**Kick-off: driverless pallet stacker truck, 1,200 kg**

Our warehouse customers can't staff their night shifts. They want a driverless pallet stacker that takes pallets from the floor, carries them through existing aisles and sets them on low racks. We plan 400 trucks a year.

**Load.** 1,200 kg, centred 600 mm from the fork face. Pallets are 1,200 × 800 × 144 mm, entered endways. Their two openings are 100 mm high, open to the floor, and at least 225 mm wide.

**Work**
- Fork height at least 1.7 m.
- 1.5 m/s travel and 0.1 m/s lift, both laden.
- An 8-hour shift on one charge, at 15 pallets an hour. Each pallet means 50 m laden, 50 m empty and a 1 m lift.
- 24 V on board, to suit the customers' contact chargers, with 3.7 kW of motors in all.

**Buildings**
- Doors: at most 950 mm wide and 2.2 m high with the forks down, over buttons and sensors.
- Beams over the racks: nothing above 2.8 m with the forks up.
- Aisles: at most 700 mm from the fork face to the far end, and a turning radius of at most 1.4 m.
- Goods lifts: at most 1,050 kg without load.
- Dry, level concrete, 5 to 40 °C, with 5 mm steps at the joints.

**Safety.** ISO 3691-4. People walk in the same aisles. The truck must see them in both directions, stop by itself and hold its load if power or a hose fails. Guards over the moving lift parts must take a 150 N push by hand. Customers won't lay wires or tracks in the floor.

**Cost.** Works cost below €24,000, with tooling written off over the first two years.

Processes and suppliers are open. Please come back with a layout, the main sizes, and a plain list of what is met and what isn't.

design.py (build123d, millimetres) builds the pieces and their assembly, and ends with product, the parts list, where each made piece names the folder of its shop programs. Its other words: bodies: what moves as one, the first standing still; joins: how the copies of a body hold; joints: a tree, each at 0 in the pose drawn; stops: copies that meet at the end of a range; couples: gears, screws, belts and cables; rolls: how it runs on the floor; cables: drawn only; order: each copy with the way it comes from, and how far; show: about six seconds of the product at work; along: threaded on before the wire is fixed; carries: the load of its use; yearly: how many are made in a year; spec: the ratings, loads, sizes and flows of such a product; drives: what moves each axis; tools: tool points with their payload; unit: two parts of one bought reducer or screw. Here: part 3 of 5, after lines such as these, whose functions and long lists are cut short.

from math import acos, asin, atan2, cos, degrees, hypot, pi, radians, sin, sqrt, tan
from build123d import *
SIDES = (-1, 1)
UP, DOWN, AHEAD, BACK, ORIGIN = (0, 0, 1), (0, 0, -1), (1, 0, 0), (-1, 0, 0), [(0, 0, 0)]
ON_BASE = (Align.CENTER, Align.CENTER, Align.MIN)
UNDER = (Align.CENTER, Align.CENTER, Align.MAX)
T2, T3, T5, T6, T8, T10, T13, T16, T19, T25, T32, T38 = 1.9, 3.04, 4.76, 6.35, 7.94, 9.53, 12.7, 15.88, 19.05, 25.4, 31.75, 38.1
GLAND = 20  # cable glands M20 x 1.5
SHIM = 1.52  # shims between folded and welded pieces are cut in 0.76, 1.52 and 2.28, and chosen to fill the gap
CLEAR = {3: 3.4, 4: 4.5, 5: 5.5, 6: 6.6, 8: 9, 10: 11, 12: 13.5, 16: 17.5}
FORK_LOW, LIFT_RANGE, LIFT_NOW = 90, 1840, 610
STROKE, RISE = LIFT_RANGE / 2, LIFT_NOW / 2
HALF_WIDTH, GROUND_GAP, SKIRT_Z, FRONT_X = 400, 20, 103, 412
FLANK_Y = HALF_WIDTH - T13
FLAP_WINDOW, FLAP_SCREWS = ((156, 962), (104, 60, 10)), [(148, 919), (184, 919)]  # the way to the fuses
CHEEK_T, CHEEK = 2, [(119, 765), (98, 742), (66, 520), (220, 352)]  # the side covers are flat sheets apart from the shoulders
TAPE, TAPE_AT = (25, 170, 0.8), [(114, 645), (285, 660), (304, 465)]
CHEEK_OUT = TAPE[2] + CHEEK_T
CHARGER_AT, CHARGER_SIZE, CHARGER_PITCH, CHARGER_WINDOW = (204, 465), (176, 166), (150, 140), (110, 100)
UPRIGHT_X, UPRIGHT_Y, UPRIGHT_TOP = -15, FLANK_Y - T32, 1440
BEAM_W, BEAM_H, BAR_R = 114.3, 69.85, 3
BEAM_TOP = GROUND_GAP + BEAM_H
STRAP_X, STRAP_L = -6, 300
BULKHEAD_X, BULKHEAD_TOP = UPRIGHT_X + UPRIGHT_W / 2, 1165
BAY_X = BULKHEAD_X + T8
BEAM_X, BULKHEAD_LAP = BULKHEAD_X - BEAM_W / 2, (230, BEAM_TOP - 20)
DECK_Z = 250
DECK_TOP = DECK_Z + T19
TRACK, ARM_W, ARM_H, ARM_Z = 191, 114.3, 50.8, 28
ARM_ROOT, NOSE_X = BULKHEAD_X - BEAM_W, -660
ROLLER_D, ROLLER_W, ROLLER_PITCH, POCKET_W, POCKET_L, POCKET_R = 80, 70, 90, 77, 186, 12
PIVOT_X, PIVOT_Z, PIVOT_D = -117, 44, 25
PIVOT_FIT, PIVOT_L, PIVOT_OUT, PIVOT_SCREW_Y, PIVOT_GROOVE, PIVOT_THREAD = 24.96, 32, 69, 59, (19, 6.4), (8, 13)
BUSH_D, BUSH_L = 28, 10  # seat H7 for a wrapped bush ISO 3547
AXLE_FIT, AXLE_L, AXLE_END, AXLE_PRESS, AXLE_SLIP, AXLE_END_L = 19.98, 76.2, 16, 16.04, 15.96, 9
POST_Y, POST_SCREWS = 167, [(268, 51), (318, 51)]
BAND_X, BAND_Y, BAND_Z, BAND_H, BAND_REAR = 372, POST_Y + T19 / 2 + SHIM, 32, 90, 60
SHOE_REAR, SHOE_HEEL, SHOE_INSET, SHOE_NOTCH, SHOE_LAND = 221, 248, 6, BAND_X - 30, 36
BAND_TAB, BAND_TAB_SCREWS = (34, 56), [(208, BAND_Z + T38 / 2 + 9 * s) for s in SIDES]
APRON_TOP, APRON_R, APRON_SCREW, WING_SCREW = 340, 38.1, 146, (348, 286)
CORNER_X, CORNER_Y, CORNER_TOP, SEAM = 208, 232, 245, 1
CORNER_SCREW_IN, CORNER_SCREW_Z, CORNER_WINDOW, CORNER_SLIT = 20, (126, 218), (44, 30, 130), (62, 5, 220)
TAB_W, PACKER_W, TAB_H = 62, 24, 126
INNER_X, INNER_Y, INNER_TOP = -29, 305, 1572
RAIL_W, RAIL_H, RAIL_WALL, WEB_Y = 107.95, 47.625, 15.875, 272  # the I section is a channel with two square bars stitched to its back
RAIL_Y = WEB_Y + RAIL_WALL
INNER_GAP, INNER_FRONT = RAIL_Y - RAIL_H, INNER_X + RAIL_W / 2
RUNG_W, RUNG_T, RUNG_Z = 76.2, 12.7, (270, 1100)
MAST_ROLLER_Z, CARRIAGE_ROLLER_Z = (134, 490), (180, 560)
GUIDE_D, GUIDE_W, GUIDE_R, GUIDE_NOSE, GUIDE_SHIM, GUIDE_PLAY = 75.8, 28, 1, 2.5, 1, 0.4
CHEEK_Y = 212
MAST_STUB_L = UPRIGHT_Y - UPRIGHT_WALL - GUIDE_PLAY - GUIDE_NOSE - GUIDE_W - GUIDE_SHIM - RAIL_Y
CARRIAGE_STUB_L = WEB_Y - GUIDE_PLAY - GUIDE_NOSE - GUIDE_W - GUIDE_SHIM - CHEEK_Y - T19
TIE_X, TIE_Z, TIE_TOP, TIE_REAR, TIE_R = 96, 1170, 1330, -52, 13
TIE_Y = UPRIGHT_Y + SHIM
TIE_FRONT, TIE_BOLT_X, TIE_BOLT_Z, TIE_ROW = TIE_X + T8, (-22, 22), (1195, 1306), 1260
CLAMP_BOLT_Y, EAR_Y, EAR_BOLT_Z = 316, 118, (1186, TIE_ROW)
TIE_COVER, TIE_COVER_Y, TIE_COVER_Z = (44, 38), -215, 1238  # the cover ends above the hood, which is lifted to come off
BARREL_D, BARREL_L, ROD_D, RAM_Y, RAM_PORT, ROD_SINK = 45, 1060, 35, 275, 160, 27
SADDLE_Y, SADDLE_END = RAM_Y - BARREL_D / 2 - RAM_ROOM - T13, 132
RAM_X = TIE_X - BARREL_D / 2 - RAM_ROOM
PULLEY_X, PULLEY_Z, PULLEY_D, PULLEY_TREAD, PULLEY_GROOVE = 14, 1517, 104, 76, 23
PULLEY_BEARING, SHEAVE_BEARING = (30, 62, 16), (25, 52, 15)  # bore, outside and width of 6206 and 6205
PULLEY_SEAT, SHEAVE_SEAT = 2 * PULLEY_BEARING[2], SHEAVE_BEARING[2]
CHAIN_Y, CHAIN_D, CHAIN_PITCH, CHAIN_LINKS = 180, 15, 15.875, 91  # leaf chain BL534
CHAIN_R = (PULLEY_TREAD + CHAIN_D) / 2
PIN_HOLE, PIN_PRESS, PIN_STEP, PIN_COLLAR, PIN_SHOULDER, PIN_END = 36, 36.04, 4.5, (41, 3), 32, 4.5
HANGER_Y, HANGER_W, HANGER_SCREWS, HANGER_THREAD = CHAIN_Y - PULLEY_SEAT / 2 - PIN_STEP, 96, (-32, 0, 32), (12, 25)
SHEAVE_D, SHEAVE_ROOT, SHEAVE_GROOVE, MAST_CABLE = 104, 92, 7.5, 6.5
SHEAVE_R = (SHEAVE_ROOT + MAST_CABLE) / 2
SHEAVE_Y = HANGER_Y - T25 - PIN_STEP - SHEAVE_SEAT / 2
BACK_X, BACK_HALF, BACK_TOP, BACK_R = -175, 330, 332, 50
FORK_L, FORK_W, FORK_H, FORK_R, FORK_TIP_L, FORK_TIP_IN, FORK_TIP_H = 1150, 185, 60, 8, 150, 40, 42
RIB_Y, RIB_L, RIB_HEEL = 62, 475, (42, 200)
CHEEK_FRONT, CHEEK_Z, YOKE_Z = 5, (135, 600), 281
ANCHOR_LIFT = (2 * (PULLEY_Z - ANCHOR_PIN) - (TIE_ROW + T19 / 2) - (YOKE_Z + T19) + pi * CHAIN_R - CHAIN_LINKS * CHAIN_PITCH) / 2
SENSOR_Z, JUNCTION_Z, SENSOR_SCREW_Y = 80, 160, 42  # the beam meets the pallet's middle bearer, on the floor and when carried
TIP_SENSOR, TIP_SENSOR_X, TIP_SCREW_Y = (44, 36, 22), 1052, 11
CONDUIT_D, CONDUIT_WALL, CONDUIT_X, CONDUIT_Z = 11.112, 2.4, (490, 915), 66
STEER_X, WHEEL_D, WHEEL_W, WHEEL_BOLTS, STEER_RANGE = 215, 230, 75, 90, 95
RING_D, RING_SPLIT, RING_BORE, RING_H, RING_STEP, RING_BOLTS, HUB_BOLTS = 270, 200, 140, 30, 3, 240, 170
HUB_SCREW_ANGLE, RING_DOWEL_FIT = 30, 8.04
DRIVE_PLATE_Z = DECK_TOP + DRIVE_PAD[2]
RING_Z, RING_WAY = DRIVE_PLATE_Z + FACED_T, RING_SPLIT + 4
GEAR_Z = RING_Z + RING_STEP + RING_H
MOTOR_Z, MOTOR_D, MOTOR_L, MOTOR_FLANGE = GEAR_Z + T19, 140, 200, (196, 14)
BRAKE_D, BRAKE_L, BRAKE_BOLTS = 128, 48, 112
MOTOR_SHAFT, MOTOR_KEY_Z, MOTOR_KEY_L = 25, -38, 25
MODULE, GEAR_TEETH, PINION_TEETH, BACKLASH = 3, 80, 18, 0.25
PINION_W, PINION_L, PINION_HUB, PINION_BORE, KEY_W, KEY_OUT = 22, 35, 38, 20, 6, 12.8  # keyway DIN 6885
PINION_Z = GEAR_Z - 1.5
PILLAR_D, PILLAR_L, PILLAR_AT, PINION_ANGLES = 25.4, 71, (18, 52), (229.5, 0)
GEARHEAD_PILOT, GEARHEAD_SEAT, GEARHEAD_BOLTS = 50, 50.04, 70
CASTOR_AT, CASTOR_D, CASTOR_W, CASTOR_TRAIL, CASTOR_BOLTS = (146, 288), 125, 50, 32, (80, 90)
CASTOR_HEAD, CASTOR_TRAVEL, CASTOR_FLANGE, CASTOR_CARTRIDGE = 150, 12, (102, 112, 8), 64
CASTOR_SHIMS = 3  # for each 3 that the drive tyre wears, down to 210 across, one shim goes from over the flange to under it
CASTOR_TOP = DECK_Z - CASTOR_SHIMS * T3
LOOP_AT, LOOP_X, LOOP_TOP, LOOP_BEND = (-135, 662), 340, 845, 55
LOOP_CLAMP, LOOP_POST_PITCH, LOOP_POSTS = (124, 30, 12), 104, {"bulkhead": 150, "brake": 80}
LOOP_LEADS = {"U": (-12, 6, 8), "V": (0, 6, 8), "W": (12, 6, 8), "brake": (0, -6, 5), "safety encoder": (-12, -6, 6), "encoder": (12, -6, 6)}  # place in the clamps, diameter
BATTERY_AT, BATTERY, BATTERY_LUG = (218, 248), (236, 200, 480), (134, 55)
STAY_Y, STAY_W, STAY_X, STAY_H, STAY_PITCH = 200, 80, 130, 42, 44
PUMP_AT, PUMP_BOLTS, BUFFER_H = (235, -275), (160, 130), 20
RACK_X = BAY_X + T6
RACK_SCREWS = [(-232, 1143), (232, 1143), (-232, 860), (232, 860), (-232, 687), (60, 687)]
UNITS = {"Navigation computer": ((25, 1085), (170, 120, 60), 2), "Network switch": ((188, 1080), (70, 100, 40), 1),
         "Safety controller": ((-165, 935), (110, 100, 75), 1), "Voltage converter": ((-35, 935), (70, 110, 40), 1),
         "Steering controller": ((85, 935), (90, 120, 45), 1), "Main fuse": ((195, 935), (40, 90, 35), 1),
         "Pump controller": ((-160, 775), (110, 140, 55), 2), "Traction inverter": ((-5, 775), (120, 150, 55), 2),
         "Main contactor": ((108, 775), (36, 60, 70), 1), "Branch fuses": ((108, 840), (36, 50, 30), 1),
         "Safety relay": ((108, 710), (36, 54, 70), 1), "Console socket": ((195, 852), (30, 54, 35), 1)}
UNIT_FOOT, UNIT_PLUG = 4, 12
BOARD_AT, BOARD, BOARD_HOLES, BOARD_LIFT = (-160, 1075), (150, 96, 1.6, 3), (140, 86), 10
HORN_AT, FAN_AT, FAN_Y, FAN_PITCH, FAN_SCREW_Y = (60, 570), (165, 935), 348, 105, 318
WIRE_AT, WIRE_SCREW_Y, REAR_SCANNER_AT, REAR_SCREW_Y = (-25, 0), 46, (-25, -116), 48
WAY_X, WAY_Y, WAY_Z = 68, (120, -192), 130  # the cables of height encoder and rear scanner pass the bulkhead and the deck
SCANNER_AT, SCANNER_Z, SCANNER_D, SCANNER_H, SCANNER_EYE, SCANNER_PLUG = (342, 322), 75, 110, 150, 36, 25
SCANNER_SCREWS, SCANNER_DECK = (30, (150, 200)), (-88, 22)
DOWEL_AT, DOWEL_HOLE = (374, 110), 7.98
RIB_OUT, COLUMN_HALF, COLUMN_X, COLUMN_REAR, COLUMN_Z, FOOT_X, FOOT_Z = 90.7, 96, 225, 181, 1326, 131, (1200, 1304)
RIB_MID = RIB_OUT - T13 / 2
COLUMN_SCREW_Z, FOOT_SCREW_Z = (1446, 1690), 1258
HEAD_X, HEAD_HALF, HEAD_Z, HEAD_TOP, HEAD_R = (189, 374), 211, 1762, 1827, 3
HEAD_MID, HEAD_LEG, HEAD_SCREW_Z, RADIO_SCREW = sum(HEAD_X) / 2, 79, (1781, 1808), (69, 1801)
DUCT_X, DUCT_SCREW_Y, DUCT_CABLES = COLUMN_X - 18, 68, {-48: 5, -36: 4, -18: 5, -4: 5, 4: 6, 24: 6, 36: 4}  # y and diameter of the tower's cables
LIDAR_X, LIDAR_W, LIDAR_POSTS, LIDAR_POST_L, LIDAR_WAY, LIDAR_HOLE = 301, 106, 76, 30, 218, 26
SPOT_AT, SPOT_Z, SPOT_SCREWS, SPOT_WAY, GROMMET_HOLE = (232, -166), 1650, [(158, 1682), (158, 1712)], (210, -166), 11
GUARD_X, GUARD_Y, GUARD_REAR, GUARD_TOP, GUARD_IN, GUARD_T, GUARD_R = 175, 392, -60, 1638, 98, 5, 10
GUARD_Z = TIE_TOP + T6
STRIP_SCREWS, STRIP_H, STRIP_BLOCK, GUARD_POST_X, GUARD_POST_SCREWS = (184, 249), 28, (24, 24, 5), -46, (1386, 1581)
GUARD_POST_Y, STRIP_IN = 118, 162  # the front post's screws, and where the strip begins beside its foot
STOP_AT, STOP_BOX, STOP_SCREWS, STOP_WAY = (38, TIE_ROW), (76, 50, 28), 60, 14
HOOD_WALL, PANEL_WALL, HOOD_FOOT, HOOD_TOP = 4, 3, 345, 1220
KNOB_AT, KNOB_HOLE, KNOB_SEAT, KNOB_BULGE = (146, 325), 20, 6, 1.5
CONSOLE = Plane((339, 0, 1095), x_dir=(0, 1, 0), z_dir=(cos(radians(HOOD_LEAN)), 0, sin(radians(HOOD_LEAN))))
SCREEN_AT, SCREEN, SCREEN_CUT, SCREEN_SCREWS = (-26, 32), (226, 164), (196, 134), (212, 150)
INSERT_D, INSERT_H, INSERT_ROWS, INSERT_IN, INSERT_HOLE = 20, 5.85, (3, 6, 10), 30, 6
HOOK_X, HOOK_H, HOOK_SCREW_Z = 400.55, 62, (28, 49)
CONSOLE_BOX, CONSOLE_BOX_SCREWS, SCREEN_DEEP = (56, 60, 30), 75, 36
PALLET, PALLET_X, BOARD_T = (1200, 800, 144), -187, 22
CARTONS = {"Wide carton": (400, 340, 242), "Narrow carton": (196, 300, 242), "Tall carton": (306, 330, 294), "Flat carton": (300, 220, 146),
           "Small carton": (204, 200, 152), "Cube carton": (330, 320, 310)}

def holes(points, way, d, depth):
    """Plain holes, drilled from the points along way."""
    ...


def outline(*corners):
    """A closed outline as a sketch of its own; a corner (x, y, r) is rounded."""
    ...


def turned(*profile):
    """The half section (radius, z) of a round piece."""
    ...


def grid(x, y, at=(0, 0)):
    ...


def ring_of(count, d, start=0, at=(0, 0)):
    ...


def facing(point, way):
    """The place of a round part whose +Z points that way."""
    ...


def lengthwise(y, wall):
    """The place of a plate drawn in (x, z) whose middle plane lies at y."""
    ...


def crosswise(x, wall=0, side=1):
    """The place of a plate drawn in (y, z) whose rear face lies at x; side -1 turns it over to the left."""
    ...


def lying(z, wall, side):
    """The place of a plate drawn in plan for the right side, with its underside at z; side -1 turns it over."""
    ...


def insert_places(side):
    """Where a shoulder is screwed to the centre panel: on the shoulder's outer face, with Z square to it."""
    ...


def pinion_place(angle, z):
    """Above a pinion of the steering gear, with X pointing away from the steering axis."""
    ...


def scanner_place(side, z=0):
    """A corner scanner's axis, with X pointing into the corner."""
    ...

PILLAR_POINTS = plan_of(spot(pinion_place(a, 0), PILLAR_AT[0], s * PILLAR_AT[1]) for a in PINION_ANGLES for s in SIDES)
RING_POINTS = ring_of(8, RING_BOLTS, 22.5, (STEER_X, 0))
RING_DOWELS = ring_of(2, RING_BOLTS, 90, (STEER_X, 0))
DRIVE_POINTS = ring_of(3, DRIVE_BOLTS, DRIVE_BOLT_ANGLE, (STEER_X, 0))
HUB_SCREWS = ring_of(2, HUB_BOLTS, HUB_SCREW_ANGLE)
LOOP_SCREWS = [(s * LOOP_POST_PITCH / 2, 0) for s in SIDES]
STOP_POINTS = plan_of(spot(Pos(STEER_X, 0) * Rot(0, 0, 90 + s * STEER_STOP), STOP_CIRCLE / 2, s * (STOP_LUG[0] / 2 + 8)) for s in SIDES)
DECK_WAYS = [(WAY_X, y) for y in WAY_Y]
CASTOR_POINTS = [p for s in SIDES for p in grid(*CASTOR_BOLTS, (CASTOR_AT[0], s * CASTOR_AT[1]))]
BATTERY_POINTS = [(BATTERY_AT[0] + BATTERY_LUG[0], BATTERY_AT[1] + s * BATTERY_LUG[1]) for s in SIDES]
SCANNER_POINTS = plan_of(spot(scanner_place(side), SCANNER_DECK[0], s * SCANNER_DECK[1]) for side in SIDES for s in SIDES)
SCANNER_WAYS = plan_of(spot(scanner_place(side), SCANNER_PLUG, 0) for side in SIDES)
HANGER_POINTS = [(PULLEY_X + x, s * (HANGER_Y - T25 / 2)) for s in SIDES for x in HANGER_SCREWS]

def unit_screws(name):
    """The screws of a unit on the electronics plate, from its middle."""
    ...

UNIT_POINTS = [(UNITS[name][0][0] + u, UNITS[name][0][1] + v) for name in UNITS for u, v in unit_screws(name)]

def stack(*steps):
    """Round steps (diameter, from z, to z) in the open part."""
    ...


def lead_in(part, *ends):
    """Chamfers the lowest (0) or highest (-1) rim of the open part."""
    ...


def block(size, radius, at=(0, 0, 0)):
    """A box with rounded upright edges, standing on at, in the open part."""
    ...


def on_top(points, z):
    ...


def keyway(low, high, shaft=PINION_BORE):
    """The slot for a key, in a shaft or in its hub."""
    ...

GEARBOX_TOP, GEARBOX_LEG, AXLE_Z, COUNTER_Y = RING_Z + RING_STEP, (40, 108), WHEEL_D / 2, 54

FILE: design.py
def make_drive_tyre():
    half = WHEEL_W / 2
    section = turned((92, -half), (WHEEL_D / 2, 2 - half, 5), (WHEEL_D / 2, half - 2, 5), (92, half))
    with BuildPart() as part:
        revolve(section, Axis.Z)
    return part.part


TERMINAL_AT, TERMINAL_TOP, BRAKE_DISC, ENCODER_FOOT, ENCODER_H = -82, 180, 9, 5, 30


def make_traction_stator():
    with BuildPart() as part:
        stack((99.9, -8, 0), (MOTOR_FLANGE[0], 0, MOTOR_FLANGE[1]), (MOTOR_D, 0, MOTOR_L))
        lead_in(part, 0)
        block((54, 34, 60), 5, (0, TERMINAL_AT, TERMINAL_TOP - 60))
        holes([(0, 0, 30)], UP, 80.8, MOTOR_L - 60)
        holes([(0, 0, -8)], UP, MOTOR_SHAFT + 0.1, MOTOR_L + 8)
        holes(on_top(HUB_SCREWS, 0), UP, 13.6, MOTOR_FLANGE[1])  # the gearbox screws' heads clock the motor
        holes(on_top(ring_of(6, HUB_BOLTS), 0), UP, CLEAR[10], MOTOR_FLANGE[1])
        holes(on_top(ring_of(3, BRAKE_BOLTS, 90), MOTOR_L), DOWN, 6, 15)
    return part.part


def make_traction_rotor():
    with BuildPart() as part:
        stack((MOTOR_SHAFT, -40, MOTOR_L), (80, 30.2, MOTOR_L - 30.2), (PINION_BORE, MOTOR_L, MOTOR_L + 40), (12, MOTOR_L, MOTOR_L + BRAKE_L + 22))
        lead_in(part, 0, -1)
        keyway(MOTOR_L + 2, MOTOR_L + 20)
        keyway(MOTOR_KEY_Z, MOTOR_KEY_Z + MOTOR_KEY_L, MOTOR_SHAFT)
    return part.part


def make_brake_body():
    with BuildPart() as part:
        stack((BRAKE_D, 0, BRAKE_L))
        holes([(0, 0, 0)], UP, 98, BRAKE_DISC + 0.2)
        holes([(0, 0, 0)], UP, 38, BRAKE_L)
        holes(on_top(ring_of(3, BRAKE_BOLTS, 90), 0), UP, CLEAR[6], BRAKE_L)
        holes([(s * 36, 0, BRAKE_L) for s in SIDES], DOWN, 4, 10)
        holes(on_top(LOOP_SCREWS, BRAKE_L), DOWN, 8, 13)
    return part.part


def make_brake_disc():
    with BuildPart() as part:
        stack((96, 0.1, BRAKE_DISC + 0.1), (34, 0.1, 21))
        with BuildSketch():
            Circle(PINION_BORE / 2)
            Rectangle(KEY_OUT, KEY_W, align=(Align.MIN, Align.CENTER))
        extrude(amount=21, mode=Mode.SUBTRACT)
    return part.part


def make_motor_encoder():
    with BuildPart() as part:
        with BuildSketch():
            SlotOverall(86, 16)
        extrude(amount=ENCODER_FOOT)
        stack((58, 0, ENCODER_H))
        holes([(0, 0, 0)], UP, 12.2, 24)
        holes([(s * 36, 0, 0) for s in SIDES], UP, CLEAR[4], ENCODER_FOOT)
    return part.part


def make_slewing_outer():
    with BuildPart() as part:
        stack((RING_D, 0, RING_H))
        Hole(RING_SPLIT / 2 + 0.05)
        holes([(0, 0, RING_H / 2 - 4)], UP, RING_SPLIT + 12.2, 8 + RING_STEP)
        holes(on_top(ring_of(8, RING_BOLTS, 22.5), 0), UP, CLEAR[10], RING_H)
        holes(on_top(ring_of(8, RING_BOLTS, 22.5), RING_H), DOWN, 17.5, 11)
        with BuildSketch():  # a hole for one dowel and a radial slot for the other
            with Locations((0, RING_BOLTS / 2)):
                Circle(RING_DOWEL_FIT / 2)
            with Locations((0, -RING_BOLTS / 2)):
                SlotOverall(RING_DOWEL_FIT + 3, RING_DOWEL_FIT, rotation=90)
        extrude(amount=14, mode=Mode.SUBTRACT)
    return part.part


def make_slewing_inner():
    with BuildPart() as part:
        stack((RING_SPLIT, RING_STEP, RING_STEP + RING_H), (RING_SPLIT + 12, RING_H / 2 - 3.95, RING_H / 2 + 3.95 + RING_STEP))
        Hole(RING_BORE / 2)
        holes(on_top(ring_of(6, HUB_BOLTS), 0), UP, CLEAR[10], RING_H + RING_STEP)
        holes(on_top(HUB_SCREWS, 0), UP, CLEAR[8], RING_H + RING_STEP)
    return part.part


GEARMOTOR_L, STEER_ENCODER_L = 230, 90
PLATE_Z = RING_Z + PILLAR_L
SHAFT_L = PLATE_Z + T10 - PINION_Z


def gearhead(steps):
    """A flanged case on z = 0 with its pilot below."""
    with BuildPart() as part:
        block((72, 72, 16), 12)
        stack((GEARHEAD_PILOT, -4, 0), *steps)
        lead_in(part, 0)
        holes([(0, 0, -4)], UP, PINION_BORE + 0.1, 44)
        holes([(0, 0, 20)], UP, 30.2, 10)
        holes(on_top(ring_of(4, GEARHEAD_BOLTS, 45), 0), UP, 6, 13)
    return part.part


def make_steering_gearmotor():
    return gearhead([(70, 16, 95), (66, 95, 105), (76, 105, GEARMOTOR_L - 30), (58, GEARMOTOR_L - 30, GEARMOTOR_L)])


def make_steering_encoder():
    return gearhead([(58, 16, STEER_ENCODER_L)])


def make_pinion_shaft():
    with BuildPart() as part:
        stack((PINION_BORE - 0.01, -SHAFT_L, 39), (30, 20.1, 29.9), (26, PINION_L - SHAFT_L, -4.5))
        lead_in(part, 0)
        keyway(3 - SHAFT_L, 31 - SHAFT_L)
    return part.part


# ================================================================ bought units: power, controls and sensors
BATTERY_PLUG = (40, 0, 30)


def make_battery():
    with BuildPart() as part:
        block(BATTERY, 8)
        for side in SIDES:
            block((40, 34, 6), 4, (BATTERY_LUG[0] - 6, side * BATTERY_LUG[1], 0))
        block((70, 110, BATTERY_PLUG[2]), 6, (BATTERY_PLUG[0], 0, BATTERY[2]))
        with Locations(*[facing((0, s * (BATTERY[1] / 2 - 6), BATTERY[2] + 18), (0, 1, 0)) for s in SIDES]):  # lifting eyes
            Cylinder(24, 6)
            Cylinder(12.5, 6, mode=Mode.SUBTRACT)
        holes([(BATTERY_LUG[0], s * BATTERY_LUG[1], 0) for s in SIDES], UP, CLEAR[8], 6)
        holes([(STAY_X - BATTERY_AT[0], STAY_Y - BATTERY_AT[1] + s * STAY_PITCH / 2, BATTERY[2]) for s in SIDES], DOWN, 8, 14)
    return part.part


def make_unit(name):
    """A controller in its case: foot flange, cooling ribs and a plug on its face."""
    _, (w, h, deep), _ = UNITS[name]
    with BuildPart() as part:
        block((w + 32, h, UNIT_FOOT), 4)
        block((w, h, deep), 6)
        block((w - 8, 28, UNIT_PLUG), 3, (0, 0, deep))
        if w > 80:
            with Locations((0, -h / 4 - 8, deep), (0, h / 4 + 8, deep)):
                with GridLocations(12, 1, int(w / 12) - 1, 1):
                    Box(3, h / 2 - 26, 6, align=ON_BASE)
        holes(on_top(unit_screws(name), 0), UP, CLEAR[5], UNIT_FOOT)
    return part.part


def make_horn():
    with BuildPart() as part:
        stack((40, 0, 14), (86, 14, 36), (8, -10, 0))
        fillet(part.edges().sort_by(Axis.Z)[-1], 6)
    return part.part


def make_fan():
    with BuildPart() as part:
        block((120, 120, 25), 6)
        Hole(57.8)
        stack((42, 0, 24))
        with PolarLocations(0, 4, 45):
            Box(59, 5, 3, align=(Align.MIN, Align.CENTER, Align.MIN))
        with PolarLocations(38, 7):
            with Locations((0, 0, 14)):
                Box(36, 24, 1.5, rotation=(35, 0, 0))
        holes(on_top(grid(FAN_PITCH, FAN_PITCH), 0), UP, CLEAR[4], 25)
    return part.part


WIRE_TOP = 76


def make_height_encoder():
    with BuildPart() as part:
        block((56, 108, 4), 5)
        block((60, 60, 62), 6)
        stack((14, 62, WIRE_TOP))
        holes([(0, s * WIRE_SCREW_Y, 0) for s in SIDES], UP, CLEAR[6], 4)
    return part.part


def make_wire_eye():
    with BuildPart() as part:
        with BuildSketch():
            RegularPolygon(5, 6, major_radius=False)
        extrude(amount=16)
        stack((6, -12, 0))
    return part.part


def make_pallet_sensor():
    with BuildPart() as part:
        block((100, 30, 4), 4)
        block((56, 56, 34), 6)
        stack((44, -T32 + 4, 0))
        holes([(s * SENSOR_SCREW_Y, 0, 0) for s in SIDES], UP, CLEAR[5], 4)
    return part.part


JUNCTION = (60, 40, 28)


def make_junction_box():
    with BuildPart() as part:
        block((100, 30, 4), 4)
        block(JUNCTION, 4)
        holes([(s * SENSOR_SCREW_Y, 0, 0) for s in SIDES], UP, CLEAR[5], 4)
    return part.part


def make_tip_sensor():
    with BuildPart() as part:
        block(TIP_SENSOR, 3)
        holes([(-TIP_SENSOR[0] / 2, s * 8, TIP_SENSOR[2] / 2) for s in SIDES], AHEAD, 12, 1)  # sender and receiver
        holes([(0, s * TIP_SCREW_Y, 0) for s in SIDES], UP, 4, 9)
    return part.part


REAR_SCANNER, REAR_EYE = (80, 80, 46), 30


def make_rear_scanner():
    with BuildPart() as part:
        block((40, 2 * REAR_SCREW_Y + 14, 4), 5)
        block(REAR_SCANNER, 12)
        holes([(0, s * REAR_SCREW_Y, 0) for s in SIDES], UP, CLEAR[6], 4)
    return part.part


def make_rear_scanner_window():
    section = turned((0, 0), (30, 0), (38, REAR_EYE, 3), (0, REAR_EYE))
    with BuildPart() as part:
        revolve(section, Axis.Z)
    return part.part


def make_scanner_body():
    """The scanner hangs optics down; the origin is on the floor under its axis."""
    r, low, top = SCANNER_D / 2, SCANNER_Z + SCANNER_EYE, SCANNER_Z + SCANNER_H
    plan = outline((-r, -r, 8), (r, -r, r - 1), (r, r, r - 1), (-r, r, 8))
    with BuildPart() as part:
        extrude(Pos(0, 0, low) * plan, top - low - 14, dir=UP)
        block((70, 60, 14), 6, (8, 0, top - 14))
        block((12, 40, 26), 3, (r - 2, 0, CORNER_WINDOW[2] - 13))
        holes([(-r, s * SCANNER_SCREWS[0], z) for s in SIDES for z in SCANNER_SCREWS[1]], AHEAD, 5, 9)
    return part.part


def make_scanner_window():
    section = turned((0, SCANNER_Z), (38, SCANNER_Z, 5), (50, SCANNER_Z + SCANNER_EYE), (0, SCANNER_Z + SCANNER_EYE))
    with BuildPart() as part:
        revolve(section, Axis.Z)
    return part.part


CHARGER_T, CONTACT = 16, (160, 34, 48)


def make_charging_plate():
    with BuildPart() as part:
        block((*CHARGER_SIZE, CHARGER_T), 10)
        with Locations(*[(0, s * CONTACT[2], CHARGER_T - 4) for s in SIDES]):
            Box(*CONTACT[:2], 4, align=ON_BASE, mode=Mode.SUBTRACT)
        with Locations((0, 0, CHARGER_T - 2)):
            with GridLocations(40, 1, 4, 1):
                Box(28, 36, 2, align=ON_BASE, mode=Mode.SUBTRACT)
        with Locations(*grid(*CHARGER_PITCH)):  # feet that seat on the flank
            Cylinder(5, CHEEK_OUT, align=UNDER)
        holes(on_top(grid(*CHARGER_PITCH), -CHEEK_OUT), UP, CLEAR[6], CHEEK_OUT + CHARGER_T)
        holes(on_top(grid(*CHARGER_PITCH), CHARGER_T), DOWN, 11, 8)
    return part.part


def make_charging_contact():
    with BuildPart() as part:
        Box(*CONTACT[:2], 6, align=ON_BASE)
        chamfer(part.faces().sort_by(Axis.Z)[-1].edges(), 1.5)
    return part.part


LIDAR_BODY, LIDAR_EYE = 57, 40


def make_lidar_body():
    rib = Plane.XZ * outline((40, 27), (LIDAR_W / 2 + 2, 27), (47, LIDAR_BODY), (40, LIDAR_BODY))
    with BuildPart() as part:
        block((LIDAR_W, LIDAR_W, 26), 22)
        with BuildSketch(Plane.XY.offset(26)):
            RectangleRounded(LIDAR_W, LIDAR_W, 22)
        with BuildSketch(Plane.XY.offset(LIDAR_BODY)):
            RectangleRounded(88, 88, 30)
        loft()
        with BuildSketch(Plane.XY.offset(24)):  # seam between foot and hood
            Rectangle(2 * LIDAR_W, 2 * LIDAR_W)
            RectangleRounded(LIDAR_W - 2, LIDAR_W - 2, 21, mode=Mode.SUBTRACT)
        extrude(amount=1.5, mode=Mode.SUBTRACT)
        extrude(rib, 3, both=True)
        holes(on_top(grid(LIDAR_POSTS, LIDAR_POSTS), 0), UP, 6, 11)
    return part.part


def make_lidar_window():
    with BuildPart() as part:
        Cone(35, 31, LIDAR_EYE, align=ON_BASE)
    return part.part


def make_lidar_cap():
    section = turned((0, 0), (34, 0), (44, 5), (44, 9, 3), (26, 17, 30), (0, 17))
    with BuildPart() as part:
        revolve(section, Axis.Z)
    return part.part


def make_antenna():
    with BuildPart() as part:
        stack((37, 0, 48), (16, -14, 0))
        fillet(part.edges().sort_by(Axis.Z)[-1], 5)
    return part.part


def shield(size):
    return outline((size, 0.75 * size, 9), (-size, 0.75 * size, 9), (-0.85 * size, -0.25 * size, 25), (0, -1.05 * size, 12), (0.85 * size, -0.25 * size, 25))


def make_lamp_base():
    plan = shield(33)
    with BuildPart() as part:
        extrude(plan, 10, dir=UP)
        stack((16, -13, 0))
    return part.part


def make_lamp_lens():
    plan = shield(31)
    with BuildPart() as part:
        extrude(plan, 16, dir=UP, taper=12)
    return part.part


SPOT_AXIS = Plane((-8, 0, 50), x_dir=(0, 1, 0), z_dir=(cos(radians(8)), 0, -sin(radians(8))))
SPOT_L, SPOT_EYE, SPOT_EYES, SPOT_PIVOT = 92, (42, 28), [(-18, 0), (18, 0)], (10, 0, 8)


def make_spot_housing():
    with BuildPart() as part:
        for z, w, h in ((-6, 56, 44), (18, 80, 64), (60, 88, 70), (SPOT_L, 90, 72)):
            with BuildSketch(SPOT_AXIS.offset(z)):
                RectangleRounded(w, h, 0.4 * h)
        loft()
        with BuildSketch(SPOT_AXIS.offset(SPOT_L)):
            RectangleRounded(76, 54, 20)
        extrude(amount=-2, mode=Mode.SUBTRACT)
        with BuildSketch(SPOT_AXIS.offset(SPOT_L)):
            with Locations(*SPOT_EYES):
                SlotOverall(*SPOT_EYE, rotation=90)
        extrude(amount=-6, mode=Mode.SUBTRACT)
        block((34, 30, 36), 6)
        with Locations(facing(SPOT_PIVOT, (0, 1, 0))):
            Cylinder(3, 30, mode=Mode.SUBTRACT)
        holes([(0, 0, 0)], UP, 8, 14)
    return part.part


def make_spot_lens():
    with BuildPart() as part:
        with BuildSketch():
            SlotOverall(*SPOT_EYE, rotation=90)
        extrude(amount=6)
        fillet(part.faces().sort_by(Axis.Z)[-1].edges(), 1.8)
    return part.part


def make_spot_pivot():
    with BuildPart() as part:
        Cylinder(3, 30)
        for side in SIDES:
            with BuildSketch(Plane.XY.offset(15 * side)):
                RegularPolygon(5, 6, major_radius=False)
            extrude(amount=4.5 * side)
    return part.part


def make_grommet(hole, wall, bore):
    r = hole / 2
    section = turned((bore / 2, -2), (r + 3, -2), (r + 3, 0), (r, 0), (r, wall), (r + 0.8, wall), (r - 0.5, wall + 3), (bore / 2, wall + 3))
    with BuildPart() as part:
        revolve(section, Axis.Z)
    return part.part


def make_gland():
    with BuildPart() as part:
        stack((22, 0, 22))
        fillet(part.edges().sort_by(Axis.Z)[-1], 4)
        with BuildSketch():
            RegularPolygon(12, 6, major_radius=False)
        extrude(amount=6)
        stack((GLAND, -10, 0))
        Hole(4.05)
    return part.part

def make_cable_tensioner():
    """A sleeve with a sprung collet that pulls the cable down."""
    with BuildPart() as part:
        stack((22, 0, 84))
        fillet(part.edges().sort_by(Axis.Z)[-1], 3)
        with BuildSketch():
            RegularPolygon(12, 6, major_radius=False)
        extrude(amount=8)
        stack((GLAND, -16, 0))
        Hole(MAST_CABLE / 2 + 0.25)
    return part.part


CLAMP_H = 8


def make_cable_clamp():
    with BuildPart() as part:
        block((26, 2 * DUCT_SCREW_Y + 14, CLAMP_H), 4)
        holes([(0, s * DUCT_SCREW_Y, 0) for s in SIDES], UP, CLEAR[4], CLAMP_H)
        for y, d in DUCT_CABLES.items():
            holes([(0, y, 0)], UP, d + 0.1, CLAMP_H)
    return part.part


def make_loop_clamp():
    with BuildPart() as part:
        block(LOOP_CLAMP, 5)
        holes(on_top(LOOP_SCREWS, 0), UP, CLEAR[8], LOOP_CLAMP[2])
        for u, v, d in LOOP_LEADS.values():
            holes([(u, v, 0)], UP, d + 0.1, LOOP_CLAMP[2])
    return part.part


def make_strip_block():
    with BuildPart() as part:
        block(STRIP_BLOCK, 3)
        Hole(CLEAR[6] / 2)
    return part.part


def make_radio():
    with BuildPart() as part:
        block((2 * RADIO_SCREW[0] + 22, 26, 60), 4)
        holes([(s * RADIO_SCREW[0], 0, 0) for s in SIDES], UP, 5, 10)
    return part.part


def make_stop_box():
    with BuildPart() as part:
        block(STOP_BOX, 6)
        with Locations((STOP_WAY, 0)):  # cable bush
            Cylinder(5.2, T8 + 2, align=UNDER)
        with Locations(facing((STOP_WAY, 0, STOP_BOX[2] / 2), (0, 1, 0))):  # plugs in the two spare entries
            Cylinder(9, STOP_BOX[1] + 4)
        holes([(s * STOP_SCREWS / 2, 0, 0) for s in SIDES], UP, CLEAR[4], STOP_BOX[2])
        holes([(s * STOP_SCREWS / 2, 0, STOP_BOX[2]) for s in SIDES], DOWN, 8, 5)
    return part.part


def make_stop_head():
    section = turned((0, 0), (10, 0), (10, 6), (17, 8), (17, 17, 4), (0, 20))
    with BuildPart() as part:
        revolve(section, Axis.Z)
    return part.part


def make_stop_collar():
    with BuildPart() as part:
        Cone(20, 17, 5, align=ON_BASE)
    return part.part


def make_screen_case():
    with BuildPart() as part:
        block((*SCREEN, 9), 6)
        block((SCREEN_CUT[0] - 2, SCREEN_CUT[1] - 2, SCREEN_DEEP), 4, (0, 0, -SCREEN_DEEP))
        holes([(s * CONSOLE_BOX_SCREWS / 2, 0, -SCREEN_DEEP) for s in SIDES], UP, 4, 10)
        with Locations((0, 0, 8)):
            Box(SCREEN[0] - 12, SCREEN[1] - 12, 1, align=ON_BASE, mode=Mode.SUBTRACT)
        holes(on_top(grid(*SCREEN_SCREWS), 0), UP, 4, 7.6)
    return part.part


def make_screen_glass():
    with BuildPart() as part:
        Box(SCREEN[0] - 15, SCREEN[1] - 15, 1.2, align=ON_BASE)
    return part.part


def make_push_button():
    with BuildPart() as part:
        stack((23, 0, 3), (16, 0, 5), (19, -16, 0), (16, -34, -16))
        chamfer(part.edges().sort_by(Axis.Z)[-1], 1)
    return part.part


def make_selector():
    with BuildPart() as part:
        stack((34, 0, 14), (22, -16, 0), (20, -44, -16))
        block((12, 34, 30), 5)
    return part.part


def make_key_switch():
    with BuildPart() as part:
        stack((34, 0, 14), (22, -16, 0), (20, -44, -16))
        with Locations(facing((0, 0, 22), AHEAD)):  # the key's bow
            Cylinder(13, 7)
    return part.part


def make_console_box():
    with BuildPart() as part:
        block((CONSOLE_BOX_SCREWS + 14, 24, 4), 4)
        block(CONSOLE_BOX, 4)
        holes([(s * CONSOLE_BOX_SCREWS / 2, 0, 0) for s in SIDES], UP, CLEAR[4], 4)
    return part.part


def make_panel_insert():
    """A threaded collar on a perforated plate, which is bedded in adhesive."""
    with BuildPart() as part:
        stack((10, 0, INSERT_H), (INSERT_D, INSERT_H - 1.2, INSERT_H))
        holes(on_top(ring_of(6, 15), 0), UP, 2.5, INSERT_H)
        Hole(2.5)
    return part.part


def make_cover_tape():
    with BuildPart() as part:
        Box(*TAPE, align=ON_BASE)
    return part.part


def make_hood_cap():
    section = turned((3.3, -HOOD_WALL - KNOB_SEAT), (7.5, -HOOD_WALL - KNOB_SEAT), (7.5, 0), (22, 0), (22, 9, 4), (7, 9), (7, 4), (3.3, 4))
    with BuildPart() as part:
        revolve(section, Axis.Z)
    return part.part


# ================================================================ the load
def make_pallet():
    """Its origin is the middle of the end at the carriage, on top."""
    length, width, high = PALLET
    rows = [(-length / 2, s * (width - 100) / 2) for s in (-1, 0, 1)]
    with BuildPart() as part:
        with Locations((-length / 2, 0, 0)):
            with GridLocations((length - 120) / 6, 1, 7, 1):
                Box(120, width, BOARD_T, align=UNDER)
        with Locations(*on_top(rows, -BOARD_T), *on_top(rows, BOARD_T - high)):
            Box(length, 100, BOARD_T, align=UNDER)
        with Locations(*on_top(rows, -2 * BOARD_T)):
            with GridLocations((length - 124) / 2, 1, 3, 1):
                Box(124, 100, high - 3 * BOARD_T, align=UNDER)
    return part.part


def make_carton(name):
    with BuildPart() as part:
        Box(*CARTONS[name], align=ON_BASE)
    return part.part


# ================================================================ where each copy stands
def both(make):
    """Places on the left and on the right; make gives those of one side."""
    return [place for found in map(make, SIDES) for place in (found if isinstance(found, list) else [found])]


def pointing(points, way):
    return [facing(p, way) for p in points]


def in_frame(frame, points, z=0, turn=0):
    return [frame * Pos(x, y, z) * Rot(turn, 0, 0) for x, y in points]


def across(x, y, z, side):
    """A round part on a line across the truck, pointing outward on that side."""
    return facing((x, side * y, z), (0, side, 0))


MAST, CARRIAGE, DRIVE = Pos(0, 0, RISE), Pos(0, 0, LIFT_NOW), Pos(STEER_X, 0, 0)
MOTOR, WHEEL = DRIVE * Pos(0, 0, MOTOR_Z), Plane((STEER_X, 0, AXLE_Z), x_dir=AHEAD, z_dir=(0, 1, 0)).location
PUMP, RACK = Pos(*PUMP_AT, DECK_TOP + BUFFER_H), crosswise(RACK_X)
FASCIA_FACE = CONSOLE.offset(-PANEL_WALL).location
CHARGER = Plane((CHARGER_AT[0], HALF_WIDTH + CHEEK_OUT, CHARGER_AT[1]), x_dir=BACK, z_dir=(0, 1, 0)).location
FAN = Plane((FAN_AT[0], -FAN_Y, FAN_AT[1]), x_dir=AHEAD, z_dir=(0, -1, 0)).location
LIDAR_POINTS = grid(LIDAR_POSTS, LIDAR_POSTS, (LIDAR_X, 0))
BOGIE_X = NOSE_X + PIVOT_X
ROLLERS = [(BOGIE_X - k * ROLLER_PITCH / 2, side * TRACK) for side in SIDES for k in SIDES]
PINIONS = [pinion_place(a, PINION_Z) * Rot(0, 0, 180 / PINION_TEETH) for a in PINION_ANGLES]
GEARHEADS = [pinion_place(a, PLATE_Z + T10) for a in PINION_ANGLES]
SHAFTS = [place * Pos(0, 0, SHAFT_L) for place in PINIONS]
ANCHORS = both(lambda s: Pos(PULLEY_X + CHAIN_R, s * CHAIN_Y, TIE_ROW + T19 / 2)) + both(lambda s: CARRIAGE * Pos(PULLEY_X - CHAIN_R, s * CHAIN_Y, YOKE_Z + T19))
SHOULDER_SEATS = both(insert_places)
HOOK_SEATS = both(lambda s: pointing([(HOOK_X, s * DOWEL_AT[1], DECK_TOP + z) for z in HOOK_SCREW_Z], AHEAD))
CONSOLE_BACK = FASCIA_FACE * Pos(*SCREEN_AT, -SCREEN_DEEP) * Rot(180, 0, 0)
STRIP_SEATS = both(lambda s: pointing([(GUARD_X, s * y, GUARD_Z + STRIP_H / 2 + 2) for y in STRIP_SCREWS], AHEAD))
POST_SEATS = both(lambda s: [across(GUARD_POST_X, GUARD_Y, z, s) for z in GUARD_POST_SCREWS] + pointing([(GUARD_X, s * GUARD_POST_Y, z) for z in GUARD_POST_SCREWS], AHEAD))
ROLLER_BEARINGS = [facing((x, y + s * (ROLLER_W / 2 - 13), ROLLER_D / 2), (0, s, 0)) for x, y in ROLLERS for s in SIDES]
SHEAVE = MAST * facing((PULLEY_X, -SHEAVE_Y - SHEAVE_SEAT / 2, PULLEY_Z), (0, 1, 0))
PULLEYS = both(lambda s: MAST * across(PULLEY_X, HANGER_Y + PIN_STEP, PULLEY_Z, s))
PULLEY_BEARINGS = [place * Pos(0, 0, k * PULLEY_BEARING[2]) for place in PULLEYS for k in (0, 1)]
BOGIE_PINS = both(lambda s: [facing((BOGIE_X, s * TRACK + k * (PIVOT_OUT - PIVOT_L), PIVOT_Z), (0, k, 0)) for k in SIDES])
LOOP_FEET = {"bulkhead": crosswise(BAY_X) * Pos(*LOOP_AT), "brake": MOTOR * Pos(0, 0, MOTOR_L + BRAKE_L) * Rot(0, 0, 180)}
LOOP_CLAMPS = [place * Pos(0, 0, LOOP_POSTS[name]) for name, place in LOOP_FEET.items()]
TAB_Z, TAB_OUT = sum(CORNER_SCREW_Z) / 2, PACKER_W + SEAM - TAB_W / 2
FLIP = Rot(180, 0, 0)
WASHER, SMALL_WASHER = (10.5, 28, 4), (5.3, 10, 1)


def outward(x, y, z, side):
    """A part on a side wall: X along the truck, Y up, Z outward."""
    return Plane((x, side * y, z), x_dir=(-side, 0, 0), z_dir=(0, side, 0)).location


PLACES = {
    "Base beam": [Plane((BEAM_X, 0, GROUND_GAP + BEAM_H / 2), x_dir=AHEAD, z_dir=(0, -1, 0)).location],
    "Outer upright": both(lambda s: Pos(UPRIGHT_X, s * UPRIGHT_Y, BEAM_TOP) * Rot(0, 0, 90 + 90 * s)),
    "Foot block": both(lambda s: lengthwise(s * (UPRIGHT_Y + T32 / 2), T32) * Pos(UPRIGHT_X, BEAM_TOP)),
    "Flank strap": both(lambda s: Pos(STRAP_X + T19 / 2, s * (UPRIGHT_Y + T32 / 2), BULKHEAD_TOP - STRAP_L)),
    "Support arm": both(lambda s: crosswise(NOSE_X) * Pos(s * TRACK, ARM_Z + ARM_H / 2)),
    "Wheel housing": both(lambda s: Pos(NOSE_X, s * TRACK)),
    "Bulkhead": [crosswise(BULKHEAD_X)],
    "Bay roof": [Pos(0, 0, BULKHEAD_TOP - T5)],
    "Deck": [Pos(0, 0, DECK_Z)],
    "Left flank": [lengthwise(-FLANK_Y - T13 / 2, T13)],
    "Right flank": [lengthwise(FLANK_Y + T13 / 2, T13)],
    "Deck post": both(lambda s: lengthwise(s * POST_Y, T19)),
    "Apron lug": both(lambda s: lengthwise(s * (HALF_WIDTH - T5 - T13 / 2), T13)),
    "Hood dowel": both(lambda s: Pos(DOWEL_AT[0], s * DOWEL_AT[1], DECK_Z)),
    "Steering stop": pointing(on_top(STOP_POINTS, DECK_Z), DOWN),
    "Load roller": pointing([(x, y, ROLLER_D / 2) for x, y in ROLLERS], (0, 1, 0)),
    "Roller bearing outer ring": ROLLER_BEARINGS,
    "Roller bearing inner ring": ROLLER_BEARINGS,
    "Roller shim": [place * Pos(0, 0, 14) for place in ROLLER_BEARINGS],
    "Roller axle": [facing((x, y, ROLLER_D / 2), (0, x - BOGIE_X, 0)) for x, y in ROLLERS],
    "Rocker": both(lambda s: [Pos(BOGIE_X, 0, PIVOT_Z) * lengthwise(s * TRACK + k * (AXLE_L + T10) / 2, T10) for k in SIDES]),
    "Rocker bush": both(lambda s: [facing((BOGIE_X, s * TRACK + k * (AXLE_L / 2 + T10 - BUSH_L), PIVOT_Z), (0, k, 0)) for k in SIDES]),
    "Bogie pin": BOGIE_PINS,
    "Bogie pin plug": [place * Pos(0, 0, PIVOT_L) for place in BOGIE_PINS],
    "Axle set screw": both(lambda s: pointing([(BOGIE_X, s * TRACK + k * PIVOT_SCREW_Y, PIVOT_Z - PIVOT_GROOVE[0] / 2 - 12) for k in SIDES], DOWN)),
    "Castor shim": both(lambda s: [Pos(CASTOR_AT[0], s * CASTOR_AT[1], CASTOR_TOP + k * T3) for k in range(CASTOR_SHIMS)]),
    "Castor housing": both(lambda s: Pos(CASTOR_AT[0], s * CASTOR_AT[1])),
    "Castor fork": both(lambda s: Pos(CASTOR_AT[0], s * CASTOR_AT[1])),
    "Castor wheel": both(lambda s: across(CASTOR_AT[0] - CASTOR_TRAIL, CASTOR_AT[1], CASTOR_D / 2, s)),
    "Castor bolt": pointing(on_top(CASTOR_POINTS, CASTOR_TOP - CASTOR_FLANGE[2]), DOWN),
    "Scanner bracket": both(scanner_place),
    "Safety scanner": both(scanner_place),
    "Safety scanner window": both(scanner_place),
    "Scanner screw": both(lambda s: [scanner_place(s) * facing((-SCANNER_D / 2 - T5, k * SCANNER_SCREWS[0], z), BACK) for k in SIDES for z in SCANNER_SCREWS[1]]),
    "Scanner bracket screw": pointing(on_top(SCANNER_POINTS, DECK_Z - T5), DOWN),
    "Base band": [Pos(0, 0, BAND_Z)],
    "Band tab": both(lambda s: crosswise(SHOE_NOTCH, T6, s)),
    "Band tab screw": both(lambda s: pointing([(SHOE_NOTCH + T6, s * y, z) for y, z in BAND_TAB_SCREWS], AHEAD)),
    "Band shim": both(lambda s: lengthwise(s * (BAND_Y - SHIM / 2), SHIM)),
    "Scanner guard": both(lambda s: lying(BAND_Z, T38, s)),
    "Band bolt": both(lambda s: pointing([(x, s * (POST_Y - T19 / 2), z) for x, z in POST_SCREWS], (0, -s, 0))),
    "Left corner guard": [Pos()],
    "Right corner guard": [Pos()],
    "Corner packer": both(lambda s: lengthwise(s * (FLANK_Y + T8 / 2), T8) * Pos(CORNER_X + SEAM + PACKER_W / 2, TAB_Z)),
    "Corner tab": both(lambda s: [lengthwise(s * (FLANK_Y - T10 / 2), T10) * Pos(CORNER_X + TAB_OUT, TAB_Z), crosswise(FRONT_X - T5 - T10, T10, s) * Pos(CORNER_Y + TAB_OUT, TAB_Z)]),
    "Flank screw": both(lambda s: [across(CORNER_X - CORNER_SCREW_IN, HALF_WIDTH, z, s) for z in CORNER_SCREW_Z]),
    "Apron": [Pos()],
    "Apron screw": both(lambda s: [across(WING_SCREW[0], HALF_WIDTH, WING_SCREW[1], s), facing((FRONT_X, s * POST_Y, APRON_SCREW), AHEAD),
                                   *pointing([(FRONT_X, s * (CORNER_Y - CORNER_SCREW_IN), z) for z in CORNER_SCREW_Z], AHEAD)]),
    "Spherical washer": pointing(on_top(DRIVE_POINTS, DECK_TOP), UP),
    "Drive plate": [Pos(0, 0, DRIVE_PLATE_Z)],
    "Drive plate bolt": pointing(on_top(DRIVE_POINTS, DRIVE_PLATE_Z + T19), UP),
    "Ring dowel": [Pos(x, y, DRIVE_PLATE_Z) for x, y in RING_DOWELS],
    "Slewing ring outer": [DRIVE * Pos(0, 0, RING_Z)],
    "Slewing ring inner": [DRIVE * Pos(0, 0, RING_Z)],
    "Slewing ring bolt": pointing(on_top(RING_POINTS, RING_Z + RING_H - 11), UP),
    "Gearbox housing": [DRIVE],
    "Gearbox input": [DRIVE],
    "Gearbox countershaft": [DRIVE * Pos(0, COUNTER_Y)],
    "Gearbox output": [WHEEL],
    "Wheel hub": [WHEEL],
    "Drive tyre": [WHEEL],
    "Wheel bolt": in_frame(WHEEL, ring_of(5, WHEEL_BOLTS), -5, 180),
    "Steering gear": [DRIVE * Pos(0, 0, GEAR_Z)],
    "Gearbox screw": in_frame(MOTOR, HUB_SCREWS),
    "Traction motor stator": [MOTOR],
    "Traction motor rotor": [MOTOR],
    "Motor bolt": in_frame(MOTOR, ring_of(6, HUB_BOLTS), MOTOR_FLANGE[1]),
    "Brake key": [MOTOR * Pos(0, 0, MOTOR_L + 2)],
    "Motor key": [MOTOR * Pos(0, 0, MOTOR_KEY_Z)],
    "Brake disc": [MOTOR * Pos(0, 0, MOTOR_L)],
    "Brake body": [MOTOR * Pos(0, 0, MOTOR_L)],
    "Brake screw": in_frame(MOTOR, ring_of(3, BRAKE_BOLTS, 90), MOTOR_L + BRAKE_L),
    "Traction encoder": [MOTOR * Pos(0, 0, MOTOR_L + BRAKE_L)],
    "Encoder screw": in_frame(MOTOR, [(s * 36, 0) for s in SIDES], MOTOR_L + BRAKE_L + ENCODER_FOOT),
    "Long loop post": in_frame(LOOP_FEET["bulkhead"], LOOP_SCREWS),
    "Short loop post": in_frame(LOOP_FEET["brake"], LOOP_SCREWS),
    "Loop clamp": LOOP_CLAMPS,
    "Loop clamp screw": [p for place in LOOP_CLAMPS for p in in_frame(place, LOOP_SCREWS, LOOP_CLAMP[2])],
    "Pillar": [Pos(x, y, RING_Z) for x, y in PILLAR_POINTS],
    "Pinion plate": [pinion_place(a, PLATE_Z) for a in PINION_ANGLES],
    "Pillar washer": pointing(on_top(PILLAR_POINTS, PLATE_Z + T10), UP),
    "Pillar bolt": pointing(on_top(PILLAR_POINTS, PLATE_Z + T10 + WASHER[2]), UP),
    "Steering gearmotor": GEARHEADS[:1],
    "Steering gearmotor shaft": SHAFTS[:1],
    "Steering encoder": GEARHEADS[1:],
    "Steering encoder shaft": SHAFTS[1:],
    "Gearhead screw": [p for place in GEARHEADS for p in in_frame(place, ring_of(4, GEARHEAD_BOLTS, 45), -T10, 180)],
    "Pinion key": [place * Pos(0, 0, 3) for place in PINIONS],
    "Steering pinion": PINIONS,
    "Pinion set screw": [place * facing((-PINION_BORE / 2 - 8, 0, (PINION_W + PINION_L) / 2), BACK) for place in PINIONS],
    "Lift cylinder barrel": both(lambda s: Pos(RAM_X, s * RAM_Y, DECK_TOP) * Rot(0, 0, 90 + 90 * s)),
    "Lift cylinder rod": both(lambda s: MAST * Pos(RAM_X, s * RAM_Y, DECK_TOP)),
    "Cylinder foot screw": both(lambda s: facing((RAM_X, s * RAM_Y, DECK_Z), DOWN)),
    "Rod screw": both(lambda s: MAST * Pos(RAM_X, s * RAM_Y, INNER_TOP + T38)),
    "Mast tie": [Pos()],
    "Tie shim": both(lambda s: lengthwise(s * (TIE_Y - SHIM / 2), SHIM)),
    "Tie bolt": both(lambda s: [across(UPRIGHT_X + x, TIE_Y + T8, z, s) for x in TIE_BOLT_X for z in TIE_BOLT_Z]),
    "Guard shelf": both(lambda s: lying(TIE_TOP, T6, s)),
    "Guard strip": both(lambda s: crosswise(GUARD_X + GUARD_T, T5, s)),
    "Guard post": both(lambda s: [lengthwise(s * (GUARD_Y + GUARD_T + T10 / 2), T10), crosswise(GUARD_X + GUARD_T, T10, s) * Pos(GUARD_POST_Y - GUARD_POST_X, 0)]),
    "Hood bracket": both(lambda s: Pos(TIE_FRONT, s * KNOB_AT[1])),
    "Tie cover": [Pos(TIE_FRONT, TIE_COVER_Y, TIE_COVER_Z)],
    "Cylinder saddle": both(lambda s: lying(TIE_ROW - T19 / 2, T19, s)),
    "Saddle rib": both(lambda s: lengthwise(s * (SADDLE_Y + T13 / 2), T13)),
    "Cylinder clamp": both(lambda s: lying(TIE_ROW - T19 / 2, T19, s)),
    "Clamp bolt": both(lambda s: facing((TIE_FRONT, s * CLAMP_BOLT_Y, TIE_ROW), AHEAD)),
    "Left inner rail": [MAST * Pos(INNER_X, -RAIL_Y, BEAM_TOP)],
    "Right inner rail": [MAST * Pos(INNER_X, RAIL_Y, BEAM_TOP) * Rot(0, 0, 180)],
    "Rail bar": both(lambda s: [MAST * Pos(INNER_X + k * (RAIL_W - RAIL_WALL) / 2, s * (RAIL_Y + RAIL_WALL / 2), BEAM_TOP) for k in SIDES]),
    "Inner rung": [MAST * Plane((INNER_FRONT - RUNG_T / 2, 0, z), x_dir=UP, z_dir=(0, 1, 0)).location for z in RUNG_Z],
    "Top tie": [MAST * Pos(0, 0, INNER_TOP)],
    "Pulley hanger": both(lambda s: MAST * lengthwise(s * (HANGER_Y - T25 / 2), T25) * Pos(PULLEY_X, PULLEY_Z)),
    "Hanger screw": in_frame(MAST, HANGER_POINTS, INNER_TOP + T38),
    "Mast stub": both(lambda s: [MAST * across(UPRIGHT_X, RAIL_Y, z, s) for z in MAST_ROLLER_Z]),
    "Mast shim": both(lambda s: [MAST * across(UPRIGHT_X, RAIL_Y + MAST_STUB_L, z, s) for z in MAST_ROLLER_Z]),
    "Mast roller": both(lambda s: [MAST * across(UPRIGHT_X, RAIL_Y + MAST_STUB_L + GUIDE_SHIM, z, s) for z in MAST_ROLLER_Z]),
    "Pulley pin": both(lambda s: MAST * across(PULLEY_X, HANGER_Y - T25, PULLEY_Z, s)),
    "Chain pulley": PULLEYS,
    "Pulley bearing outer ring": PULLEY_BEARINGS,
    "Pulley bearing inner ring": PULLEY_BEARINGS,
    **dict.fromkeys(["Pulley circlip", "Pulley bore circlip"], [place * Pos(0, 0, PULLEY_SEAT + 0.05) for place in PULLEYS]),
    "Cable sheave": [SHEAVE],
    "Sheave bearing outer ring": [SHEAVE],
    "Sheave bearing inner ring": [SHEAVE],
    **dict.fromkeys(["Sheave circlip", "Sheave bore circlip"], [SHEAVE * Pos(0, 0, SHEAVE_SEAT + 0.05)]),
    "Chain anchor": [place * Pos(0, 0, ANCHOR_LIFT) for place in ANCHORS],
    "Anchor jam nut": ANCHORS,
    "Anchor nut": [place * Pos(0, 0, -T19) * FLIP for place in ANCHORS],
    "Anchor lock nut": [place * Pos(0, 0, -T19 - 14.8) * FLIP for place in ANCHORS],
    "Carriage plate": [CARRIAGE * crosswise(BACK_X)],
    "Fork": both(lambda s: CARRIAGE * Pos(BACK_X, s * TRACK, FORK_LOW)),
    "Fork sole": both(lambda s: CARRIAGE * Pos(BACK_X, s * TRACK, FORK_LOW - FORK_TIP_H)),
    "Fork conduit": both(lambda s: CARRIAGE * facing((BACK_X - CONDUIT_X[0], s * (TRACK - FORK_W / 2 + T6 + CONDUIT_D / 2), CONDUIT_Z), BACK)),
    "Fork tip sensor": both(lambda s: CARRIAGE * Pos(BACK_X - TIP_SENSOR_X, s * TRACK, FORK_LOW - FORK_TIP_H + T6)),
    "Tip sensor screw": both(lambda s: [CARRIAGE * facing((BACK_X - TIP_SENSOR_X, s * TRACK + k * TIP_SCREW_Y, FORK_LOW - FORK_TIP_H), DOWN) for k in SIDES]),
    "Fork rib": both(lambda s: [CARRIAGE * lengthwise(s * TRACK + k * (RIB_Y + T16 / 2), T16) for k in SIDES]),
    "Carriage cheek": both(lambda s: CARRIAGE * lengthwise(s * (CHEEK_Y + T19 / 2), T19)),
    "Carriage yoke": [CARRIAGE * Pos(0, 0, YOKE_Z)],
    "Carriage stub": both(lambda s: [CARRIAGE * across(INNER_X, CHEEK_Y + T19, z, s) for z in CARRIAGE_ROLLER_Z]),
    "Carriage shim": both(lambda s: [CARRIAGE * across(INNER_X, CHEEK_Y + T19 + CARRIAGE_STUB_L, z, s) for z in CARRIAGE_ROLLER_Z]),
    "Carriage roller": both(lambda s: [CARRIAGE * across(INNER_X, CHEEK_Y + T19 + CARRIAGE_STUB_L + GUIDE_SHIM, z, s) for z in CARRIAGE_ROLLER_Z]),
    "Pallet sensor": [CARRIAGE * crosswise(BACK_X + T32) * Pos(0, SENSOR_Z)],
    "Junction box": [CARRIAGE * crosswise(BACK_X + T32) * Pos(0, JUNCTION_Z)],
    "Pallet sensor screw": both(lambda s: [CARRIAGE * facing((BACK_X + T32 + 4, s * SENSOR_SCREW_Y, z), AHEAD) for z in (SENSOR_Z, JUNCTION_Z)]),
    "Carriage gland": [CARRIAGE * Pos(PULLEY_X - SHEAVE_R, -SHEAVE_Y, YOKE_Z + T19)],
    "Cable tensioner": [Pos(PULLEY_X + SHEAVE_R, -SHEAVE_Y, TIE_ROW + T19 / 2)],
    "Chassis gland": pointing(on_top(SCANNER_WAYS + DECK_WAYS, DECK_TOP), UP) + pointing([(BULKHEAD_X, y, WAY_Z) for y in WAY_Y], BACK),
    "Wire eye": [CARRIAGE * Pos(*WIRE_AT, YOKE_Z) * FLIP],
    "Height encoder": [Pos(*WIRE_AT, BEAM_TOP)],
    "Height encoder screw": both(lambda s: Pos(WIRE_AT[0], s * WIRE_SCREW_Y, BEAM_TOP + 4)),
    "Rear safety scanner": [Pos(*REAR_SCANNER_AT, BEAM_TOP) * Rot(0, 0, 180)],
    "Rear scanner window": [Pos(*REAR_SCANNER_AT, BEAM_TOP + REAR_SCANNER[2])],
    "Rear scanner screw": both(lambda s: Pos(REAR_SCANNER_AT[0], REAR_SCANNER_AT[1] + s * REAR_SCREW_Y, BEAM_TOP + 4)),
    "Pump buffer": [Pos(x, y, DECK_TOP) for x, y in grid(*PUMP_BOLTS, PUMP_AT)],
    "Hydraulic power pack": [PUMP],
    "Pump nut": in_frame(PUMP, grid(*PUMP_BOLTS), 6),
    "Battery": [Pos(*BATTERY_AT, DECK_TOP)],
    "Battery screw": pointing(on_top(BATTERY_POINTS, DECK_TOP + 6), UP),
    "Battery stay": [Pos(BAY_X, STAY_Y, DECK_TOP + BATTERY[2])],
    "Stay screw": both(lambda s: [facing((BAY_X + T5, STAY_Y + s * STAY_PITCH / 2, DECK_TOP + BATTERY[2] + STAY_H), AHEAD), Pos(STAY_X, STAY_Y + s * STAY_PITCH / 2, DECK_TOP + BATTERY[2] + T5)]),
    "Electronics plate": [crosswise(BAY_X)],
    "Electronics plate screw": in_frame(RACK, RACK_SCREWS),
    **{name: in_frame(RACK, [at]) for name, (at, _, _) in UNITS.items()},
    "Controller screw": in_frame(RACK, UNIT_POINTS, UNIT_FOOT),
    "Board standoff": in_frame(RACK, grid(*BOARD_HOLES, BOARD_AT)),
    "Relay board": in_frame(RACK, [BOARD_AT], BOARD_LIFT),
    "Board screw": in_frame(RACK, grid(*BOARD_HOLES, BOARD_AT), BOARD_LIFT + BOARD[2]),
    "Horn": in_frame(crosswise(BAY_X), [HORN_AT]),
    "Fan bracket": [Pos(BAY_X, 0, FAN_AT[1])],
    "Fan bracket screw": pointing([(BAY_X + T3, -FAN_SCREW_Y, FAN_AT[1] + s * 45) for s in SIDES], AHEAD),
    "Fan": [FAN],
    "Fan screw": in_frame(FAN, grid(FAN_PITCH, FAN_PITCH), 25),
    "Fan nut": in_frame(FAN, grid(FAN_PITCH, FAN_PITCH), -T3, 180),
    "Cover tape": both(lambda s: [outward(x, HALF_WIDTH, z, s) for x, z in TAPE_AT]),
    "Left side cover": [lengthwise(CHEEK_T / 2 - HALF_WIDTH - CHEEK_OUT, CHEEK_T)],
    "Right side cover": [lengthwise(HALF_WIDTH + CHEEK_OUT - CHEEK_T / 2, CHEEK_T)],
    "Charging plate": [CHARGER],
    "Plus contact": in_frame(CHARGER, [(0, CONTACT[2])], CHARGER_T - 4),
    "Minus contact": in_frame(CHARGER, [(0, -CONTACT[2])], CHARGER_T - 4),
    "Charging plate screw": in_frame(CHARGER, grid(*CHARGER_PITCH), CHARGER_T - 8),
    "Service flap": [lengthwise(HALF_WIDTH + T2 / 2, T2)],
    "Flap screw": [across(x, HALF_WIDTH + T2, z, 1) for x, z in FLAP_SCREWS],
    "Tower rib": both(lambda s: lengthwise(s * RIB_MID, T13)),
    "Tower ear": both(lambda s: crosswise(TIE_FRONT, T8, s)),
    "Tower bolt": both(lambda s: pointing([(TIE_FRONT + T8, s * EAR_Y, z) for z in EAR_BOLT_Z], AHEAD)),
    "Head floor": [Pos(0, 0, HEAD_Z - T5)],
    "Grommet": [Pos(*SPOT_WAY, HEAD_Z - T5)],
    "Cable clamp": [Pos(DUCT_X, 0, HEAD_Z)],
    "Cable clamp screw": both(lambda s: Pos(DUCT_X, s * DUCT_SCREW_Y, HEAD_Z + CLAMP_H)),
    "Lidar grommet": [Pos(LIDAR_WAY, 0, HEAD_TOP - T3)],
    "Column cover": [Pos()],
    "Foot cover": [Pos()],
    "Cover screw": both(lambda s: pointing([*[(COLUMN_X, s * RIB_MID, z) for z in COLUMN_SCREW_Z], (FOOT_X, s * RIB_MID, FOOT_SCREW_Z)], AHEAD)),
    "Head shell": [Pos()],
